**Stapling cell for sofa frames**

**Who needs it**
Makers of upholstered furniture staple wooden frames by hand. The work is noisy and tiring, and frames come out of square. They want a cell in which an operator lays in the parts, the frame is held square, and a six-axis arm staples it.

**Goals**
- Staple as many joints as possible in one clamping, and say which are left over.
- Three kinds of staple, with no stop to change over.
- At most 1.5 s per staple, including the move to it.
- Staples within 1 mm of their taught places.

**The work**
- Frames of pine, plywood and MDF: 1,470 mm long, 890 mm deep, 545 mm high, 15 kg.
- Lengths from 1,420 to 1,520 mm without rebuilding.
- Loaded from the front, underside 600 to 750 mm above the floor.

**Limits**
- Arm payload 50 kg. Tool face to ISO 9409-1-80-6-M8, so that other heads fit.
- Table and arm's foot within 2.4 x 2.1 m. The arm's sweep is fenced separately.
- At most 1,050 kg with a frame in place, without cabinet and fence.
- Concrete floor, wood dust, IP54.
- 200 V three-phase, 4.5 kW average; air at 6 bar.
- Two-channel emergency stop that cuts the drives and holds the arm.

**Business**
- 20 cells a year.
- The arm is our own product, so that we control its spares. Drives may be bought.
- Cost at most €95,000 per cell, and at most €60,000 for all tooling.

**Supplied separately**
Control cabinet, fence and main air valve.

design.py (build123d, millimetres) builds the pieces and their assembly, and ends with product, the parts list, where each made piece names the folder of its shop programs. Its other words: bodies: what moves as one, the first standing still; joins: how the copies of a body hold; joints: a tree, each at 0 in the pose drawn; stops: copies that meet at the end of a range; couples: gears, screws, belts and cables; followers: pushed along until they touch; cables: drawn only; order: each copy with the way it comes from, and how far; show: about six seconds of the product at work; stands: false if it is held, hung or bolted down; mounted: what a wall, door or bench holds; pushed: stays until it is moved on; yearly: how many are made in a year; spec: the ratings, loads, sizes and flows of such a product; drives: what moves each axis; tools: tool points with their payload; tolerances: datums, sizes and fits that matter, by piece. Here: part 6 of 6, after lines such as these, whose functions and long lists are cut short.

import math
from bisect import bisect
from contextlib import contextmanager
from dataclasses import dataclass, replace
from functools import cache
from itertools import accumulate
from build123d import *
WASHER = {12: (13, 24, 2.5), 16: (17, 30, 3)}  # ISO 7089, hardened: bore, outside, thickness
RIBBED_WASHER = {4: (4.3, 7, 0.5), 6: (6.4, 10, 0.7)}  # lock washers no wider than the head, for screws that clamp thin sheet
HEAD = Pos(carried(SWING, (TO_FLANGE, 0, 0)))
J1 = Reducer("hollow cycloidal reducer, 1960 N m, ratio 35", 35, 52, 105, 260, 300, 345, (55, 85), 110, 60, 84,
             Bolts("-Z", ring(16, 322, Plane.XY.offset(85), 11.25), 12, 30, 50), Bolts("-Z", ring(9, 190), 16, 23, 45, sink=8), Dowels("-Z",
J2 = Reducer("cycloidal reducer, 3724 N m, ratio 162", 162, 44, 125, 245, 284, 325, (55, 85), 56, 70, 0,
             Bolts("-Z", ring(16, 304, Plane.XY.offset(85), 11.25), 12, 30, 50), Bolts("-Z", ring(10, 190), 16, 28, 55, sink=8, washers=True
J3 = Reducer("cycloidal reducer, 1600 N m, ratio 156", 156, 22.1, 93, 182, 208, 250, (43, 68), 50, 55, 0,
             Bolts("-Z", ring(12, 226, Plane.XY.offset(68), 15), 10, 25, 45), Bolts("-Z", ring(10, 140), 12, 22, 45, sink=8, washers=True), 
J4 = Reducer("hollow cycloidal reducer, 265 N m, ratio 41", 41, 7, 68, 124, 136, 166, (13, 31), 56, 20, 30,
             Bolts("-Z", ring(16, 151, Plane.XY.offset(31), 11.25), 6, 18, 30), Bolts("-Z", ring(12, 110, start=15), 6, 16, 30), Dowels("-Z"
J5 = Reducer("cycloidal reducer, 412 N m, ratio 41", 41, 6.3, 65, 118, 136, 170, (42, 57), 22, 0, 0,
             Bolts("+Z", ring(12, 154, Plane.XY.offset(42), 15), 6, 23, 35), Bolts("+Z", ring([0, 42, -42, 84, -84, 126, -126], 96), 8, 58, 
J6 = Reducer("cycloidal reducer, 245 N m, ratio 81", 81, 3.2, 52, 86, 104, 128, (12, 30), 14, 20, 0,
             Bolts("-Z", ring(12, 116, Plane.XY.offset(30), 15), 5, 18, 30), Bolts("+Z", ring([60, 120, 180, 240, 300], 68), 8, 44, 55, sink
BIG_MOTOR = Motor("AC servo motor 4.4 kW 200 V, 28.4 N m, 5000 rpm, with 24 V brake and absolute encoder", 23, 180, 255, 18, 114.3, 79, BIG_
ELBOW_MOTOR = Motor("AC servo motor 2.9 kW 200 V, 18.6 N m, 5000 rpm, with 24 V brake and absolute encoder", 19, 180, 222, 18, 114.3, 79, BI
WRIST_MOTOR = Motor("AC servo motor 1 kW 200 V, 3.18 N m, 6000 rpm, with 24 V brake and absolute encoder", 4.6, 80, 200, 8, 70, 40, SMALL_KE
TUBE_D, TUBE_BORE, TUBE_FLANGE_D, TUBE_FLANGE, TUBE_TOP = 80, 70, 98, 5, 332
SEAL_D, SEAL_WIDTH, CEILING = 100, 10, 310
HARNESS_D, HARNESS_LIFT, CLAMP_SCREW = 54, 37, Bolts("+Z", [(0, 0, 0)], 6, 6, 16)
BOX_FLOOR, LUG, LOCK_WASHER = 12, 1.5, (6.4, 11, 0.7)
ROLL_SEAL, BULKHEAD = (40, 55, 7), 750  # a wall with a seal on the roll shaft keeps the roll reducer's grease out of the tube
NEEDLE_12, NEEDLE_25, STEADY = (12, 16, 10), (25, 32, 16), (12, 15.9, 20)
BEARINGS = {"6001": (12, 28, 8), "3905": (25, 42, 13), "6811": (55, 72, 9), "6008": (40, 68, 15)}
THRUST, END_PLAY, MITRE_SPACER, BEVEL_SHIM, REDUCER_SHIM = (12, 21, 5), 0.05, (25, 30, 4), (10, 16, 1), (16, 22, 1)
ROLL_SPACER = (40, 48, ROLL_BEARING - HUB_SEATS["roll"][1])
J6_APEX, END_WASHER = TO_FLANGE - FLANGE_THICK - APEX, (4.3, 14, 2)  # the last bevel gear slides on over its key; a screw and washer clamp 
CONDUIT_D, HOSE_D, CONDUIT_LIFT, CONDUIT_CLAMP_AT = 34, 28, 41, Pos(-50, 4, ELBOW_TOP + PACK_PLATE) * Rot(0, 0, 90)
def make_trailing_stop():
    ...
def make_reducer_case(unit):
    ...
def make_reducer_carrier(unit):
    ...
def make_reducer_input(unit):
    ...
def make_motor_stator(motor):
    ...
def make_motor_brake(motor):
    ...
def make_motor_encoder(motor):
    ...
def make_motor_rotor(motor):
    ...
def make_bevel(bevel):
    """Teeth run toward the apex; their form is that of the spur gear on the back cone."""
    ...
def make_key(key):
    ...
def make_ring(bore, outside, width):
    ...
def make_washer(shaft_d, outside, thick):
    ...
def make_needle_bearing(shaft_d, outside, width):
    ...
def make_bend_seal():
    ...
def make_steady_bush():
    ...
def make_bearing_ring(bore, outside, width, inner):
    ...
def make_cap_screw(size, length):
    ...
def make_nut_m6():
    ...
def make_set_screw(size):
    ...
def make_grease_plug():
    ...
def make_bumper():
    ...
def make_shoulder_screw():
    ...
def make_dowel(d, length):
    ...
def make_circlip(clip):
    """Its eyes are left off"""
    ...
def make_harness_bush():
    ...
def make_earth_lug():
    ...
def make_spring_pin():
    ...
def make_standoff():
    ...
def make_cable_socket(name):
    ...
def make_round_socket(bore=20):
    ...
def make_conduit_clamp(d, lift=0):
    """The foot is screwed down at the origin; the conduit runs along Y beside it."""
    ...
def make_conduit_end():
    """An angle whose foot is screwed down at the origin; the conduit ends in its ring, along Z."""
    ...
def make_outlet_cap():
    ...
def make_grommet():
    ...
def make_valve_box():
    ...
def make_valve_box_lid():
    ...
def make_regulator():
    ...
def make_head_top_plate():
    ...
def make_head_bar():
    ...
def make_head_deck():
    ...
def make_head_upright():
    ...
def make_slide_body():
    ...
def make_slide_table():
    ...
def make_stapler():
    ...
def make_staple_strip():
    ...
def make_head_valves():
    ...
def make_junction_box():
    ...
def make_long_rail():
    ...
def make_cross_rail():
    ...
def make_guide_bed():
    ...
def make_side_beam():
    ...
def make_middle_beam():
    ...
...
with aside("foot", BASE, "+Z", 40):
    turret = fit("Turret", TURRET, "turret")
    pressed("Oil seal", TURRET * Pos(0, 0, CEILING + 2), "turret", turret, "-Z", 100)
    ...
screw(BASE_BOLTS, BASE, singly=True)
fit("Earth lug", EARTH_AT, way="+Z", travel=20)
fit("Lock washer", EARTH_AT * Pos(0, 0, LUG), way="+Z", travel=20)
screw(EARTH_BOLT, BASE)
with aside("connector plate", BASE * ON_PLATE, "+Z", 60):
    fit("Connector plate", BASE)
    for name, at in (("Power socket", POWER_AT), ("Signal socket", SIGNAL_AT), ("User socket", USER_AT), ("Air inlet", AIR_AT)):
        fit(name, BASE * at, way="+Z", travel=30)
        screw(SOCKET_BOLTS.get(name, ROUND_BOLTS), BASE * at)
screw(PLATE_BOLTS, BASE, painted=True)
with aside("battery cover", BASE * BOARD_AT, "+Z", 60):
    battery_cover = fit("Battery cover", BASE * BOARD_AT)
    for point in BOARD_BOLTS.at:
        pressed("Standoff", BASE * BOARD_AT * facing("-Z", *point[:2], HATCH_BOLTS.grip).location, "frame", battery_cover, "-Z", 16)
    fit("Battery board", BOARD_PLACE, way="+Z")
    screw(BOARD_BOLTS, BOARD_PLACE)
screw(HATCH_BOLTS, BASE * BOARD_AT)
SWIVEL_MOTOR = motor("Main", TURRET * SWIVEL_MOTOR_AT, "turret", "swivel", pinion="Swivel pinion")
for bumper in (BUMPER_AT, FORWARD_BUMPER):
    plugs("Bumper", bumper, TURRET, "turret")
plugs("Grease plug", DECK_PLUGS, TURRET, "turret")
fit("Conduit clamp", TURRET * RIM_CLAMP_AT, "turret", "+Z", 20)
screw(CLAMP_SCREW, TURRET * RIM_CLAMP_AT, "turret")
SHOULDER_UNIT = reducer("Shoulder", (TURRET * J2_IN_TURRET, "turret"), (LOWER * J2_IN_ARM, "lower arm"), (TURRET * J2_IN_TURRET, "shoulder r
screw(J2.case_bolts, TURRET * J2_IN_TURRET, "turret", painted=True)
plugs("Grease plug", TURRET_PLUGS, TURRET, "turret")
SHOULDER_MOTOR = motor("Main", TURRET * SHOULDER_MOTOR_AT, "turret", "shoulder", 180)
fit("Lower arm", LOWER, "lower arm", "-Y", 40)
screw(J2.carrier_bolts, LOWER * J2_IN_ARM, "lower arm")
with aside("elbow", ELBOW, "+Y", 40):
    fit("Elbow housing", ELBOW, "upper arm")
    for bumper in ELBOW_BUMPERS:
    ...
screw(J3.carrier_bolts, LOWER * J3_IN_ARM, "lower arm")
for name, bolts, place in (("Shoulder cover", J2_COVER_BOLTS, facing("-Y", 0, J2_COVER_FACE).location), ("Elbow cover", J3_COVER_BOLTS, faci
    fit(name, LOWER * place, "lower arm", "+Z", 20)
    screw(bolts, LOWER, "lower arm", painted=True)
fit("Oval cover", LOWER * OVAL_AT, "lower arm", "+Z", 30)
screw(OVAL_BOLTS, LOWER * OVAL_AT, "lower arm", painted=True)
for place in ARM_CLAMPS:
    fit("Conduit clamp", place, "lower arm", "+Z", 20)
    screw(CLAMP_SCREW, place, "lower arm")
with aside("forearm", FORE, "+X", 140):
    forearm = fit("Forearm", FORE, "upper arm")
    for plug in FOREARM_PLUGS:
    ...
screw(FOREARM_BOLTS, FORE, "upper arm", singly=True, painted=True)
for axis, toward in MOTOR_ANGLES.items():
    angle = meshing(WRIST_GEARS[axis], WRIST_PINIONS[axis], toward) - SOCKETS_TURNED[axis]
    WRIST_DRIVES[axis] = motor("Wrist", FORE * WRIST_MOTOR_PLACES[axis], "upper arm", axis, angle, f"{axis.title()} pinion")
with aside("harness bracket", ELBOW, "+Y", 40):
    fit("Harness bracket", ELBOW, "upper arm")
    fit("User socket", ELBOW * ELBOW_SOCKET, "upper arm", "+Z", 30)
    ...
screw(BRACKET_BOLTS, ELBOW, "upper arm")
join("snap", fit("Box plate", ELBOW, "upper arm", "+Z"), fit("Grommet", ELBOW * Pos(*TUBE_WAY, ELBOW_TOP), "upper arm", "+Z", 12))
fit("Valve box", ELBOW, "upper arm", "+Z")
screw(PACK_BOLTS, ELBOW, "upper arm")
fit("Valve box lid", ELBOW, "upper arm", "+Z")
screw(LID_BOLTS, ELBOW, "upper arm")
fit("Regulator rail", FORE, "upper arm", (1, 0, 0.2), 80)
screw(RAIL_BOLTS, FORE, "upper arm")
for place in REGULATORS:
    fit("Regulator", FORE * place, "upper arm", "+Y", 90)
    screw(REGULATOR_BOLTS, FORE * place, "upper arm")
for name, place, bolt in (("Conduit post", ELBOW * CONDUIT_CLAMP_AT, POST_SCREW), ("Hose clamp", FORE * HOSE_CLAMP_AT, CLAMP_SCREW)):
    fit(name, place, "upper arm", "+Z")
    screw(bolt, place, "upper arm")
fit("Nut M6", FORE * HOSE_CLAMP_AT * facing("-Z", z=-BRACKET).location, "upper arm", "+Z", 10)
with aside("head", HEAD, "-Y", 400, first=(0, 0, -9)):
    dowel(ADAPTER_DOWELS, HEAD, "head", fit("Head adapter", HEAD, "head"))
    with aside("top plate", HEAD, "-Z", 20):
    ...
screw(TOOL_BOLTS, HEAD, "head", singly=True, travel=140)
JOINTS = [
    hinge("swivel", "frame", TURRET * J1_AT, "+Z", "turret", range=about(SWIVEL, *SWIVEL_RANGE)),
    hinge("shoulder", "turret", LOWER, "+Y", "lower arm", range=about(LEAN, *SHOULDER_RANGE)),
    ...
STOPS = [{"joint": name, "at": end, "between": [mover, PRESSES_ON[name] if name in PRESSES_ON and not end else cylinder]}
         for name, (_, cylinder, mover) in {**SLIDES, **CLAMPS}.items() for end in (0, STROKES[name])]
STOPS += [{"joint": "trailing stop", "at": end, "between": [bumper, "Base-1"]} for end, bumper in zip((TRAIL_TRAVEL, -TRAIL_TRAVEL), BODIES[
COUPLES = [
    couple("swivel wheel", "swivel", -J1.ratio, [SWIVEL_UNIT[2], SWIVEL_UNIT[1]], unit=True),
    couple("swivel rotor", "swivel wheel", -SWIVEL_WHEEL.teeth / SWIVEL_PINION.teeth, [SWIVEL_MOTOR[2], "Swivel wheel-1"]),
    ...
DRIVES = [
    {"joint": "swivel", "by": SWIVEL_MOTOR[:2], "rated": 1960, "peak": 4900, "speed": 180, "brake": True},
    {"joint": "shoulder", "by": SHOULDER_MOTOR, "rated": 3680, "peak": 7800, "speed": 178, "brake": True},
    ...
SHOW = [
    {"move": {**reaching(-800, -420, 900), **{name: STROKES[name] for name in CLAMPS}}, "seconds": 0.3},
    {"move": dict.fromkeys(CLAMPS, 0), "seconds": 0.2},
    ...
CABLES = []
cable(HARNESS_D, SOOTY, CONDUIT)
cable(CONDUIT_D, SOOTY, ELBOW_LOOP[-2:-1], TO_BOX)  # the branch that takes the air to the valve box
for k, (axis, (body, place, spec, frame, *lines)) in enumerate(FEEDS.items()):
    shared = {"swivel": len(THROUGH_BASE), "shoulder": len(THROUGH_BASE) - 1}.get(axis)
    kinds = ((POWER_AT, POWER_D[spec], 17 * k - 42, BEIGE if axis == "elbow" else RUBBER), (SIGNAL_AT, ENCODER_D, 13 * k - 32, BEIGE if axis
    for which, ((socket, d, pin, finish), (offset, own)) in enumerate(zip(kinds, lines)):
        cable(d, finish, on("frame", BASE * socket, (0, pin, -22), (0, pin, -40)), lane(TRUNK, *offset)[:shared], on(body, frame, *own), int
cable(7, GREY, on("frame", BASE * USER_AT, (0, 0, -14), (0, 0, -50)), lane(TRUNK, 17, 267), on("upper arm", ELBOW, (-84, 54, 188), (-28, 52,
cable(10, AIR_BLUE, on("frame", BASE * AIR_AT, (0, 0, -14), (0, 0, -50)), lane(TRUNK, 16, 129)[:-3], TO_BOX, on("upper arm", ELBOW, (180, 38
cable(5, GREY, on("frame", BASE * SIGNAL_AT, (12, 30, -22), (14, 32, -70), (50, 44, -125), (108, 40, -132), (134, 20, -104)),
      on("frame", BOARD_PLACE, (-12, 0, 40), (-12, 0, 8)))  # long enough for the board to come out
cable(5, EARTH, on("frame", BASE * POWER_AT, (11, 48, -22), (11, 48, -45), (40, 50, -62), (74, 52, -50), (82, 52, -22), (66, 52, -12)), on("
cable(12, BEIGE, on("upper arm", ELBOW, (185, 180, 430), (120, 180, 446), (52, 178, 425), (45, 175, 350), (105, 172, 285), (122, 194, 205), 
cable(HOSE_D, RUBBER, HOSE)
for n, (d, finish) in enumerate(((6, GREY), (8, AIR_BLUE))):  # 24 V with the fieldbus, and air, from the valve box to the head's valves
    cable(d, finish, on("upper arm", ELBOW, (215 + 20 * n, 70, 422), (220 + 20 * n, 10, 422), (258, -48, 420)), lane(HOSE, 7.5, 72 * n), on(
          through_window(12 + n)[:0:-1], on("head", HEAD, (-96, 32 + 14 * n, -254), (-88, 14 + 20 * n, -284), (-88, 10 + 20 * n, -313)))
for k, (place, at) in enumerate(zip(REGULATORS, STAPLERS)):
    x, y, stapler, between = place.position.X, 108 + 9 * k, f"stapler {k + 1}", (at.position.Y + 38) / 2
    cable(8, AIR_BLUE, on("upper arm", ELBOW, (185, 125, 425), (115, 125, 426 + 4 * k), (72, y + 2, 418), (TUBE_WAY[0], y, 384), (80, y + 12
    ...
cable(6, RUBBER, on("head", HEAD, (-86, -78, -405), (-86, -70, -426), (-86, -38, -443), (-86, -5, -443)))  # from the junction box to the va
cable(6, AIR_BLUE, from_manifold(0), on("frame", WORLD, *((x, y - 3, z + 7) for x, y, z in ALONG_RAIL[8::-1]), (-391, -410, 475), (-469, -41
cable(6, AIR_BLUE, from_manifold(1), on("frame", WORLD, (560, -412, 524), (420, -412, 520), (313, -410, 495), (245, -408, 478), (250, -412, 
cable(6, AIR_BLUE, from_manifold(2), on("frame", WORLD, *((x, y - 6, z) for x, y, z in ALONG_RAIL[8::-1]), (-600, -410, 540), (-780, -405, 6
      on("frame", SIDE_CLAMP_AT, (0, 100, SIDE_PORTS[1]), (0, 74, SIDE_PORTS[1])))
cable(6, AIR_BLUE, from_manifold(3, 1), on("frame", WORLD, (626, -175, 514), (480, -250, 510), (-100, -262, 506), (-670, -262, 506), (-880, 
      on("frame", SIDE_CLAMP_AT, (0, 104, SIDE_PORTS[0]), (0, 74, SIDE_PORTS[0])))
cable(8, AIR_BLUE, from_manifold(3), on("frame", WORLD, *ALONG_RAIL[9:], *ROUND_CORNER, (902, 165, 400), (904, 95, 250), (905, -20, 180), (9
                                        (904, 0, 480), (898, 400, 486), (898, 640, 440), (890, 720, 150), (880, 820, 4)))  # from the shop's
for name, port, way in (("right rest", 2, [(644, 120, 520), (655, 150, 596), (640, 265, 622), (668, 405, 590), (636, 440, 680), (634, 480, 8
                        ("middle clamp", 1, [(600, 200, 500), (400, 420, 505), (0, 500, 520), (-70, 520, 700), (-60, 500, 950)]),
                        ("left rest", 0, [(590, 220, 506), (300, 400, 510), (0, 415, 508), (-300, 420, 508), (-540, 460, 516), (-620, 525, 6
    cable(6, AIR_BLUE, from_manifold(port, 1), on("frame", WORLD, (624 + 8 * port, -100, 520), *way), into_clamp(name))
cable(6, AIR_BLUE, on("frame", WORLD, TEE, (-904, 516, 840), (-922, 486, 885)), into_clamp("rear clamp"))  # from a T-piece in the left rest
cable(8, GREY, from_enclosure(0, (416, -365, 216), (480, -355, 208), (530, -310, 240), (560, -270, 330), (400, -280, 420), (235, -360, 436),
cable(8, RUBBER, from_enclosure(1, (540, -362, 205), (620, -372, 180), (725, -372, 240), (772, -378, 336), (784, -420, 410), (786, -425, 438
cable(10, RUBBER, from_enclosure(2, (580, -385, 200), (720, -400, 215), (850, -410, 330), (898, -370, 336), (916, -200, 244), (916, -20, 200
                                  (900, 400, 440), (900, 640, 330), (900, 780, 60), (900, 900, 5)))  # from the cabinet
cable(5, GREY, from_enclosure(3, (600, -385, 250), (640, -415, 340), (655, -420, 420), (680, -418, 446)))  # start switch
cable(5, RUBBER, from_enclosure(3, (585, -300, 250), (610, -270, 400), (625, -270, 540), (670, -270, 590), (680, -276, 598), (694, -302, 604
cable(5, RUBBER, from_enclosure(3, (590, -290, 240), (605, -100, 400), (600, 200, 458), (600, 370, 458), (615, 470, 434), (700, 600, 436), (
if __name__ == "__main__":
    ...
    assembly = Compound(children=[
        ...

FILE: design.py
        PLACES["Head top plate"][0] * make_head_top_plate(),  # Head top plate-1
        *[place * make_head_bar() for place in PLACES["Head bar"]],  # Head bar
        PLACES["Head deck"][0] * make_head_deck(),  # Head deck-1
        PLACES["Head upright"][0] * make_head_upright(),  # Head upright-1
        *[place * make_sledge_plate() for place in PLACES["Sledge plate"]],  # Sledge plate
        *[place * make_back_stop() for place in PLACES["Back stop"]],  # Back stop
        PLACES["Middle stop"][0] * make_middle_stop(),  # Middle stop-1
        PLACES["Post packing"][0] * make_post_packing(),  # Post packing-1
        *[place * make_long_rail() for place in PLACES["Long rail"]],  # Long rail
        *[place * make_cross_rail() for place in PLACES["Cross rail"]],  # Cross rail
        *[place * make_guide_bed() for place in PLACES["Guide bed"]],  # Guide bed
        *[place * make_side_beam() for place in PLACES["Side beam"]],  # Side beam
        PLACES["Middle beam"][0] * make_middle_beam(),  # Middle beam-1
        *[place * make_short_bar() for place in PLACES["Short bar"]],  # Short bar
        *[place * make_side_post() for place in PLACES["Side post"]],  # Side post
        PLACES["Middle post"][0] * make_middle_post(),  # Middle post-1
        *[place * make_leg() for place in PLACES["Leg"]],  # Leg
        *[place * make_long_stretcher() for place in PLACES["Long stretcher"]],  # Long stretcher
        *[place * make_short_stretcher() for place in PLACES["Short stretcher"]],  # Short stretcher
        PLACES["Rear beam"][0] * make_rear_beam(),  # Rear beam-1
        *[place * make_foot_plate() for place in PLACES["Foot plate"]],  # Foot plate
        *[place * make_cap_plate() for place in PLACES["Cap plate"]],  # Cap plate
        PLACES["Pedestal floor"][0] * make_pedestal_floor(),  # Pedestal floor-1
        PLACES["Pedestal tube"][0] * make_pedestal_tube(),  # Pedestal tube-1
        *[place * make_pedestal_rib() for place in PLACES["Pedestal rib"]],  # Pedestal rib
        PLACES["Pedestal top"][0] * make_pedestal_top(),  # Pedestal top-1
        PLACES["Gusset"][0] * make_gusset(),  # Gusset-1
        PLACES["Clamp gusset"][0] * make_clamp_gusset(),  # Clamp gusset-1
        *[place * make_clamp_plate() for place in PLACES["Clamp plate"]],  # Clamp plate
        *[place * make_middle_bracket() for place in PLACES["Middle bracket"]],  # Middle bracket
        PLACES["Post strip"][0] * make_post_strip(),  # Post strip-1
        PLACES["Side stop"][0] * make_side_stop(),  # Side stop-1
        *[place * make_clamp_arm() for place in PLACES["Clamp arm"]],  # Clamp arm
        PLACES["Post plate"][0] * make_post_plate(),  # Post plate-1
        PLACES["Rear clamp plate"][0] * make_rear_clamp_plate(),  # Rear clamp plate-1
        PLACES["Trailing stop"][0] * make_trailing_stop(),  # Trailing stop-1
        PLACES["Swivel reducer case"][0] * make_reducer_case(J1),  # Swivel reducer case-1
        PLACES["Swivel reducer carrier"][0] * make_reducer_carrier(J1),  # Swivel reducer carrier-1
        PLACES["Swivel reducer input"][0] * make_reducer_input(J1),  # Swivel reducer input-1
        PLACES["Shoulder reducer case"][0] * make_reducer_case(J2),  # Shoulder reducer case-1
        PLACES["Shoulder reducer carrier"][0] * make_reducer_carrier(J2),  # Shoulder reducer carrier-1
        PLACES["Shoulder reducer input"][0] * make_reducer_input(J2),  # Shoulder reducer input-1
        PLACES["Elbow reducer case"][0] * make_reducer_case(J3),  # Elbow reducer case-1
        PLACES["Elbow reducer carrier"][0] * make_reducer_carrier(J3),  # Elbow reducer carrier-1
        PLACES["Elbow reducer input"][0] * make_reducer_input(J3),  # Elbow reducer input-1
        PLACES["Roll reducer case"][0] * make_reducer_case(J4),  # Roll reducer case-1
        PLACES["Roll reducer carrier"][0] * make_reducer_carrier(J4),  # Roll reducer carrier-1
        PLACES["Roll reducer input"][0] * make_reducer_input(J4),  # Roll reducer input-1
        PLACES["Bend reducer case"][0] * make_reducer_case(J5),  # Bend reducer case-1
        PLACES["Bend reducer carrier"][0] * make_reducer_carrier(J5),  # Bend reducer carrier-1
        PLACES["Bend reducer input"][0] * make_reducer_input(J5),  # Bend reducer input-1
        PLACES["Twist reducer case"][0] * make_reducer_case(J6),  # Twist reducer case-1
        PLACES["Twist reducer carrier"][0] * make_reducer_carrier(J6),  # Twist reducer carrier-1
        PLACES["Twist reducer input"][0] * make_reducer_input(J6),  # Twist reducer input-1
        *[place * make_motor_stator(BIG_MOTOR) for place in PLACES["Main motor stator"]],  # Main motor stator
        *[place * make_motor_brake(BIG_MOTOR) for place in PLACES["Main motor brake"]],  # Main motor brake
        *[place * make_motor_encoder(BIG_MOTOR) for place in PLACES["Main motor encoder"]],  # Main motor encoder
        *[place * make_motor_rotor(BIG_MOTOR) for place in PLACES["Main motor rotor"]],  # Main motor rotor
        PLACES["Elbow motor stator"][0] * make_motor_stator(ELBOW_MOTOR),  # Elbow motor stator-1
        PLACES["Elbow motor brake"][0] * make_motor_brake(ELBOW_MOTOR),  # Elbow motor brake-1

        PLACES["Elbow motor encoder"][0] * make_motor_encoder(ELBOW_MOTOR),  # Elbow motor encoder-1
        PLACES["Elbow motor rotor"][0] * make_motor_rotor(ELBOW_MOTOR),  # Elbow motor rotor-1
        *[place * make_motor_stator(WRIST_MOTOR) for place in PLACES["Wrist motor stator"]],  # Wrist motor stator
        *[place * make_motor_brake(WRIST_MOTOR) for place in PLACES["Wrist motor brake"]],  # Wrist motor brake
        *[place * make_motor_encoder(WRIST_MOTOR) for place in PLACES["Wrist motor encoder"]],  # Wrist motor encoder
        *[place * make_motor_rotor(WRIST_MOTOR) for place in PLACES["Wrist motor rotor"]],  # Wrist motor rotor
        PLACES["Bend mitre"][0] * make_bevel(BEVELS["Bend mitre"]),  # Bend mitre-1
        PLACES["Bend reducer mitre"][0] * make_bevel(BEVELS["Bend reducer mitre"]),  # Bend reducer mitre-1
        PLACES["Twist mitre"][0] * make_bevel(BEVELS["Twist mitre"]),  # Twist mitre-1
        PLACES["Cross mitre"][0] * make_bevel(BEVELS["Cross mitre"]),  # Cross mitre-1
        *[place * make_bevel(BEVELS["Angle bevel"]) for place in PLACES["Angle bevel"]],  # Angle bevel
        *[place * make_key(KEYS["Key 3x3x14"]) for place in PLACES["Key 3x3x14"]],  # Key 3x3x14
        *[place * make_key(KEYS["Key 4x4x14"]) for place in PLACES["Key 4x4x14"]],  # Key 4x4x14
        PLACES["Key 5x5x14"][0] * make_key(KEYS["Key 5x5x14"]),  # Key 5x5x14-1
        *[place * make_key(KEYS["Key 8x5x18"]) for place in PLACES["Key 8x5x18"]],  # Key 8x5x18
        *[place * make_key(KEYS["Key 12x6x28"]) for place in PLACES["Key 12x6x28"]],  # Key 12x6x28
        *[place * make_circlip(CIRCLIPS["Shaft circlip 12"]) for place in PLACES["Shaft circlip 12"]],  # Shaft circlip 12
        *[place * make_circlip(CIRCLIPS["Shaft circlip 25"]) for place in PLACES["Shaft circlip 25"]],  # Shaft circlip 25
        *[place * make_circlip(CIRCLIPS["Shaft circlip 40"]) for place in PLACES["Shaft circlip 40"]],  # Shaft circlip 40
        *[place * make_circlip(CIRCLIPS["Bore circlip 28"]) for place in PLACES["Bore circlip 28"]],  # Bore circlip 28
        PLACES["Bore circlip 42"][0] * make_circlip(CIRCLIPS["Bore circlip 42"]),  # Bore circlip 42-1
        PLACES["Bore circlip 68"][0] * make_circlip(CIRCLIPS["Bore circlip 68"]),  # Bore circlip 68-1
        *[place * make_bearing_ring(*BEARINGS["6001"], inner=True) for place in PLACES["Bearing 6001 inner"]],  # Bearing 6001 inner
        *[place * make_bearing_ring(*BEARINGS["6001"], inner=False) for place in PLACES["Bearing 6001 outer"]],  # Bearing 6001 outer
        PLACES["Bearing 3905 inner"][0] * make_bearing_ring(*BEARINGS["3905"], inner=True),  # Bearing 3905 inner-1
        PLACES["Bearing 3905 outer"][0] * make_bearing_ring(*BEARINGS["3905"], inner=False),  # Bearing 3905 outer-1
        PLACES["Bearing 6811 inner"][0] * make_bearing_ring(*BEARINGS["6811"], inner=True),  # Bearing 6811 inner-1
        PLACES["Bearing 6811 outer"][0] * make_bearing_ring(*BEARINGS["6811"], inner=False),  # Bearing 6811 outer-1
        PLACES["Bearing 6008 inner"][0] * make_bearing_ring(*BEARINGS["6008"], inner=True),  # Bearing 6008 inner-1
        PLACES["Bearing 6008 outer"][0] * make_bearing_ring(*BEARINGS["6008"], inner=False),  # Bearing 6008 outer-1
        *[place * make_needle_bearing(*NEEDLE_12) for place in PLACES["Small needle bearing"]],  # Small needle bearing
        *[place * make_needle_bearing(*NEEDLE_25) for place in PLACES["Large needle bearing"]],  # Large needle bearing
        PLACES["Steady bush"][0] * make_steady_bush(),  # Steady bush-1
        *[place * make_washer(*THRUST) for place in PLACES["Thrust bearing"]],  # Thrust bearing
        PLACES["Mitre spacer"][0] * make_washer(*MITRE_SPACER),  # Mitre spacer-1
        *[place * make_washer(*BEVEL_SHIM) for place in PLACES["Bevel shim"]],  # Bevel shim
        PLACES["Reducer shim"][0] * make_washer(*REDUCER_SHIM),  # Reducer shim-1
        PLACES["Roll spacer"][0] * make_washer(*ROLL_SPACER),  # Roll spacer-1
        PLACES["End washer"][0] * make_ring(*END_WASHER),  # End washer-1
        *[place * make_ring(*WASHER[12]) for place in PLACES["Washer M12"]],  # Washer M12
        *[place * make_ring(*WASHER[16]) for place in PLACES["Washer M16"]],  # Washer M16
        *[place * make_ring(*RIBBED_WASHER[4]) for place in PLACES["Lock washer M4"]],  # Lock washer M4
        *[place * make_ring(*RIBBED_WASHER[6]) for place in PLACES["Lock washer M6"]],  # Lock washer M6
        *[place * make_ring(*RIBBED_WASHER[6]) for place in PLACES["Painted lock washer M6"]],  # Painted lock washer M6
        PLACES["Roll seal"][0] * make_ring(*ROLL_SEAL),  # Roll seal-1
        PLACES["Bend seal"][0] * make_bend_seal(),  # Bend seal-1
        PLACES["Harness bush"][0] * make_harness_bush(),  # Harness bush-1
        PLACES["Oil seal"][0] * make_ring(TUBE_D, SEAL_D, SEAL_WIDTH),  # Oil seal-1
        *[place * make_grease_plug() for place in PLACES["Grease plug"]],  # Grease plug
        *[place * make_bumper() for place in PLACES["Bumper"]],  # Bumper
        PLACES["Shoulder screw"][0] * make_shoulder_screw(),  # Shoulder screw-1
        *[place * make_dowel(6, 16) for place in PLACES["Dowel 6x16"]],  # Dowel 6x16
        *[place * make_dowel(8, 16) for place in PLACES["Dowel 8x16"]],  # Dowel 8x16
        *[place * make_dowel(12, 24) for place in PLACES["Dowel 12x24"]],  # Dowel 12x24
        *[place * make_dowel(12, 40) for place in PLACES["Dowel 12x40"]],  # Dowel 12x40
        *[place * make_spring_pin() for place in PLACES["Spring pin"]],  # Spring pin
        *[place * make_standoff() for place in PLACES["Standoff"]],  # Standoff
        PLACES["Power socket"][0] * make_cable_socket("Power socket"),  # Power socket-1
        PLACES["Signal socket"][0] * make_cable_socket("Signal socket"),  # Signal socket-1
        PLACES["Earth lug"][0] * make_earth_lug(),  # Earth lug-1
        PLACES["Lock washer"][0] * make_ring(*LOCK_WASHER),  # Lock washer-1
        *[place * make_round_socket(20) for place in PLACES["User socket"]],  # User socket
        PLACES["Air inlet"][0] * make_round_socket(14),  # Air inlet-1
        PLACES["Grommet"][0] * make_grommet(),  # Grommet-1
        PLACES["Nut M6"][0] * make_nut_m6(),  # Nut M6-1
        *[place * make_conduit_clamp(HARNESS_D) for place in PLACES["Conduit clamp"]],  # Conduit clamp
        PLACES["Harness post"][0] * make_conduit_clamp(HARNESS_D, HARNESS_LIFT),  # Harness post-1
        PLACES["Conduit end"][0] * make_conduit_end(),  # Conduit end-1
        PLACES["Outlet cap"][0] * make_outlet_cap(),  # Outlet cap-1
        PLACES["Conduit post"][0] * make_conduit_clamp(CONDUIT_D, CONDUIT_LIFT),  # Conduit post-1
        *[place * make_conduit_clamp(HOSE_D) for place in PLACES["Hose clamp"]],  # Hose clamp
        PLACES["Valve box"][0] * make_valve_box(),  # Valve box-1
        PLACES["Valve box lid"][0] * make_valve_box_lid(),  # Valve box lid-1
        *[place * make_regulator() for place in PLACES["Regulator"]],  # Regulator
        *[place * make_slide_body() for place in PLACES["Slide body"]],  # Slide body
        *[place * make_slide_table() for place in PLACES["Slide table"]],  # Slide table
        *[place * make_stapler() for place in PLACES["Stapler"]],  # Stapler
        *[place * make_staple_strip() for place in PLACES["Staple strip"]],  # Staple strip
        PLACES["Head valves"][0] * make_head_valves(),  # Head valves-1
        PLACES["Junction box"][0] * make_junction_box(),  # Junction box-1
        *[place * make_slot_nut(8) for place in PLACES["Slot nut M8"]],  # Slot nut M8
        *[place * make_slot_nut(4) for place in PLACES["Slot nut M4"]],  # Slot nut M4
        *[place * make_anchor(12) for place in PLACES["Table anchor"]],  # Table anchor
        *[place * make_anchor(20) for place in PLACES["Pedestal anchor"]],  # Pedestal anchor
        *[place * make_guide_rail() for place in PLACES["Guide rail"]],  # Guide rail
        *[place * make_carriage() for place in PLACES["Carriage"]],  # Carriage
        *[place * make_rail_clamp() for place in PLACES["Rail clamp"]],  # Rail clamp
        *[place * make_clamp_cylinder() for place in PLACES["Clamp cylinder"]],  # Clamp cylinder
        *[place * make_clamp_rod() for place in PLACES["Clamp rod"]],  # Clamp rod
        PLACES["Side cylinder"][0] * make_side_cylinder(),  # Side cylinder-1
        PLACES["Side yoke"][0] * make_side_yoke(),  # Side yoke-1
        *[place * make_tube_holder() for place in PLACES["Tube holder"]],  # Tube holder
        PLACES["Manifold"][0] * make_manifold(),  # Manifold-1
        PLACES["Stop box"][0] * make_stop_box(),  # Stop box-1
        PLACES["Stop button"][0] * make_stop_button(),  # Stop button-1
        PLACES["Start switch"][0] * make_start_switch(),  # Start switch-1
        PLACES["Selector box"][0] * make_selector_box(),  # Selector box-1
        PLACES["Enclosure"][0] * make_enclosure(),  # Enclosure-1
        PLACES["Enclosure door"][0] * make_enclosure_door(),  # Enclosure door-1
        PLACES["Lamp foot"][0] * make_lamp_foot(),  # Lamp foot-1
        PLACES["Green lamp"][0] * make_lamp_tier(),  # Green lamp-1
        PLACES["Red lamp"][0] * make_lamp_tier(),  # Red lamp-1
        PLACES["Lamp cap"][0] * make_lamp_cap(),  # Lamp cap-1
        PLACES["Front board"][0] * make_front_board(),  # Front board-1
        PLACES["Right panel"][0] * make_right_panel(),  # Right panel-1
        PLACES["Left board"][0] * make_left_board(),  # Left board-1
        PLACES["Left panel"][0] * make_left_panel(),  # Left panel-1
        PLACES["Middle panel"][0] * make_middle_panel(),  # Middle panel-1
        PLACES["Top rail"][0] * make_top_rail(),  # Top rail-1
        PLACES["Upper slat"][0] * make_upper_slat(),  # Upper slat-1
        PLACES["Lower slat"][0] * make_lower_slat(),  # Lower slat-1
        PLACES["Front seat rail"][0] * make_front_seat_rail(),  # Front seat rail-1
        PLACES["Back seat rail"][0] * make_back_seat_rail(),  # Back seat rail-1
        *[place * make_cleat("front") for place in PLACES["Front cleat"]],  # Front cleat
        *[place * make_cleat("back") for place in PLACES["Back cleat"]],  # Back cleat
        *[place * make_spring_clip() for place in PLACES["Spring clip"]],  # Spring clip
        PLACES["Set screw M8"][0] * make_set_screw(8),  # Set screw M8-1
        *[place * make_set_screw(5) for place in PLACES["Set screw M5"]],  # Set screw M5
        *[place * make_cap_screw(3, 6) for place in PLACES["Screw M3x6"]],  # Screw M3x6
        *[place * make_cap_screw(4, 8) for place in PLACES["Screw M4x8"]],  # Screw M4x8
        *[place * make_cap_screw(4, 10) for place in PLACES["Screw M4x10"]],  # Screw M4x10
        PLACES["Screw M4x12"][0] * make_cap_screw(4, 12),  # Screw M4x12-1
        *[place * make_cap_screw(4, 16) for place in PLACES["Screw M4x16"]],  # Screw M4x16
        *[place * make_cap_screw(4, 20) for place in PLACES["Screw M4x20"]],  # Screw M4x20
        *[place * make_cap_screw(4, 30) for place in PLACES["Screw M4x30"]],  # Screw M4x30
        *[place * make_cap_screw(5, 12) for place in PLACES["Screw M5x12"]],  # Screw M5x12
        *[place * make_cap_screw(5, 16) for place in PLACES["Screw M5x16"]],  # Screw M5x16
        *[place * make_cap_screw(5, 20) for place in PLACES["Screw M5x20"]],  # Screw M5x20
        *[place * make_cap_screw(5, 45) for place in PLACES["Screw M5x45"]],  # Screw M5x45
        PLACES["Screw M6x10"][0] * make_cap_screw(6, 10),  # Screw M6x10-1
        *[place * make_cap_screw(6, 12) for place in PLACES["Screw M6x12"]],  # Screw M6x12
        *[place * make_cap_screw(6, 14) for place in PLACES["Screw M6x14"]],  # Screw M6x14
        *[place * make_cap_screw(6, 16) for place in PLACES["Screw M6x16"]],  # Screw M6x16
        *[place * make_cap_screw(6, 20) for place in PLACES["Screw M6x20"]],  # Screw M6x20
        *[place * make_cap_screw(6, 25) for place in PLACES["Screw M6x25"]],  # Screw M6x25
        *[place * make_cap_screw(6, 75) for place in PLACES["Screw M6x75"]],  # Screw M6x75
        *[place * make_cap_screw(8, 16) for place in PLACES["Screw M8x16"]],  # Screw M8x16
        *[place * make_cap_screw(8, 20) for place in PLACES["Screw M8x20"]],  # Screw M8x20
        *[place * make_cap_screw(8, 25) for place in PLACES["Screw M8x25"]],  # Screw M8x25
        *[place * make_cap_screw(8, 30) for place in PLACES["Screw M8x30"]],  # Screw M8x30
        *[place * make_cap_screw(8, 35) for place in PLACES["Screw M8x35"]],  # Screw M8x35
        *[place * make_cap_screw(8, 40) for place in PLACES["Screw M8x40"]],  # Screw M8x40
        *[place * make_cap_screw(8, 45) for place in PLACES["Screw M8x45"]],  # Screw M8x45
        *[place * make_cap_screw(8, 55) for place in PLACES["Screw M8x55"]],  # Screw M8x55
        *[place * make_cap_screw(8, 70) for place in PLACES["Screw M8x70"]],  # Screw M8x70
        *[place * make_cap_screw(10, 30) for place in PLACES["Screw M10x30"]],  # Screw M10x30
        *[place * make_cap_screw(12, 35) for place in PLACES["Screw M12x35"]],  # Screw M12x35
        *[place * make_cap_screw(12, 45) for place in PLACES["Screw M12x45"]],  # Screw M12x45
        *[place * make_cap_screw(16, 45) for place in PLACES["Screw M16x45"]],  # Screw M16x45
        *[place * make_cap_screw(16, 55) for place in PLACES["Screw M16x55"]],  # Screw M16x55
        *[place * make_cap_screw(20, 60) for place in PLACES["Screw M20x60"]],  # Screw M20x60
        *[place * make_cap_screw(5, 20) for place in PLACES["Painted screw M5x20"]],  # Painted screw M5x20
        *[place * make_cap_screw(5, 30) for place in PLACES["Painted screw M5x30"]],  # Painted screw M5x30
        *[place * make_cap_screw(6, 14) for place in PLACES["Painted screw M6x14"]],  # Painted screw M6x14
        *[place * make_cap_screw(6, 16) for place in PLACES["Painted screw M6x16"]],  # Painted screw M6x16
        *[place * make_cap_screw(6, 30) for place in PLACES["Painted screw M6x30"]],  # Painted screw M6x30
        *[place * make_cap_screw(6, 35) for place in PLACES["Painted screw M6x35"]],  # Painted screw M6x35
        *[place * make_cap_screw(10, 35) for place in PLACES["Painted screw M10x35"]],  # Painted screw M10x35
        *[place * make_cap_screw(10, 45) for place in PLACES["Painted screw M10x45"]],  # Painted screw M10x45
        *[place * make_cap_screw(12, 50) for place in PLACES["Painted screw M12x50"]],  # Painted screw M12x50
    ])

product = {
    "name": "Furniture frame stapling cell with a six-axis arm",
    "yearly": 20,
    "pieces": PIECES,
    "bodies": BODIES,
    "joins": JOINS,
    "joints": JOINTS,
    "stops": STOPS,
    "couples": COUPLES,
    "followers": [{"joint": "trailing stop", "between": ["Trailing stop-1", "Turret-1"], "pushed": True}],
    "drives": DRIVES,
    "tools": [{"on": "Tool flange-1", "at": HEAD.position, "payload_kg": 50}],
    "cables": CABLES,
    "tolerances": {"together": [["Head adapter", "Head top plate"], ["Head top plate", "Head bar"], ["Head deck", "Head bar"], ["Head deck", "Head upright"], ["Idler block", "Swing body"]]},
    "order": ORDER,
    "show": SHOW,
    "stands": False,
    "mounted": MOUNTED + ANCHORS,
    "spec": {"grams": 930_000, "volts": 200, "watts": 4500, "ip": 54},
}
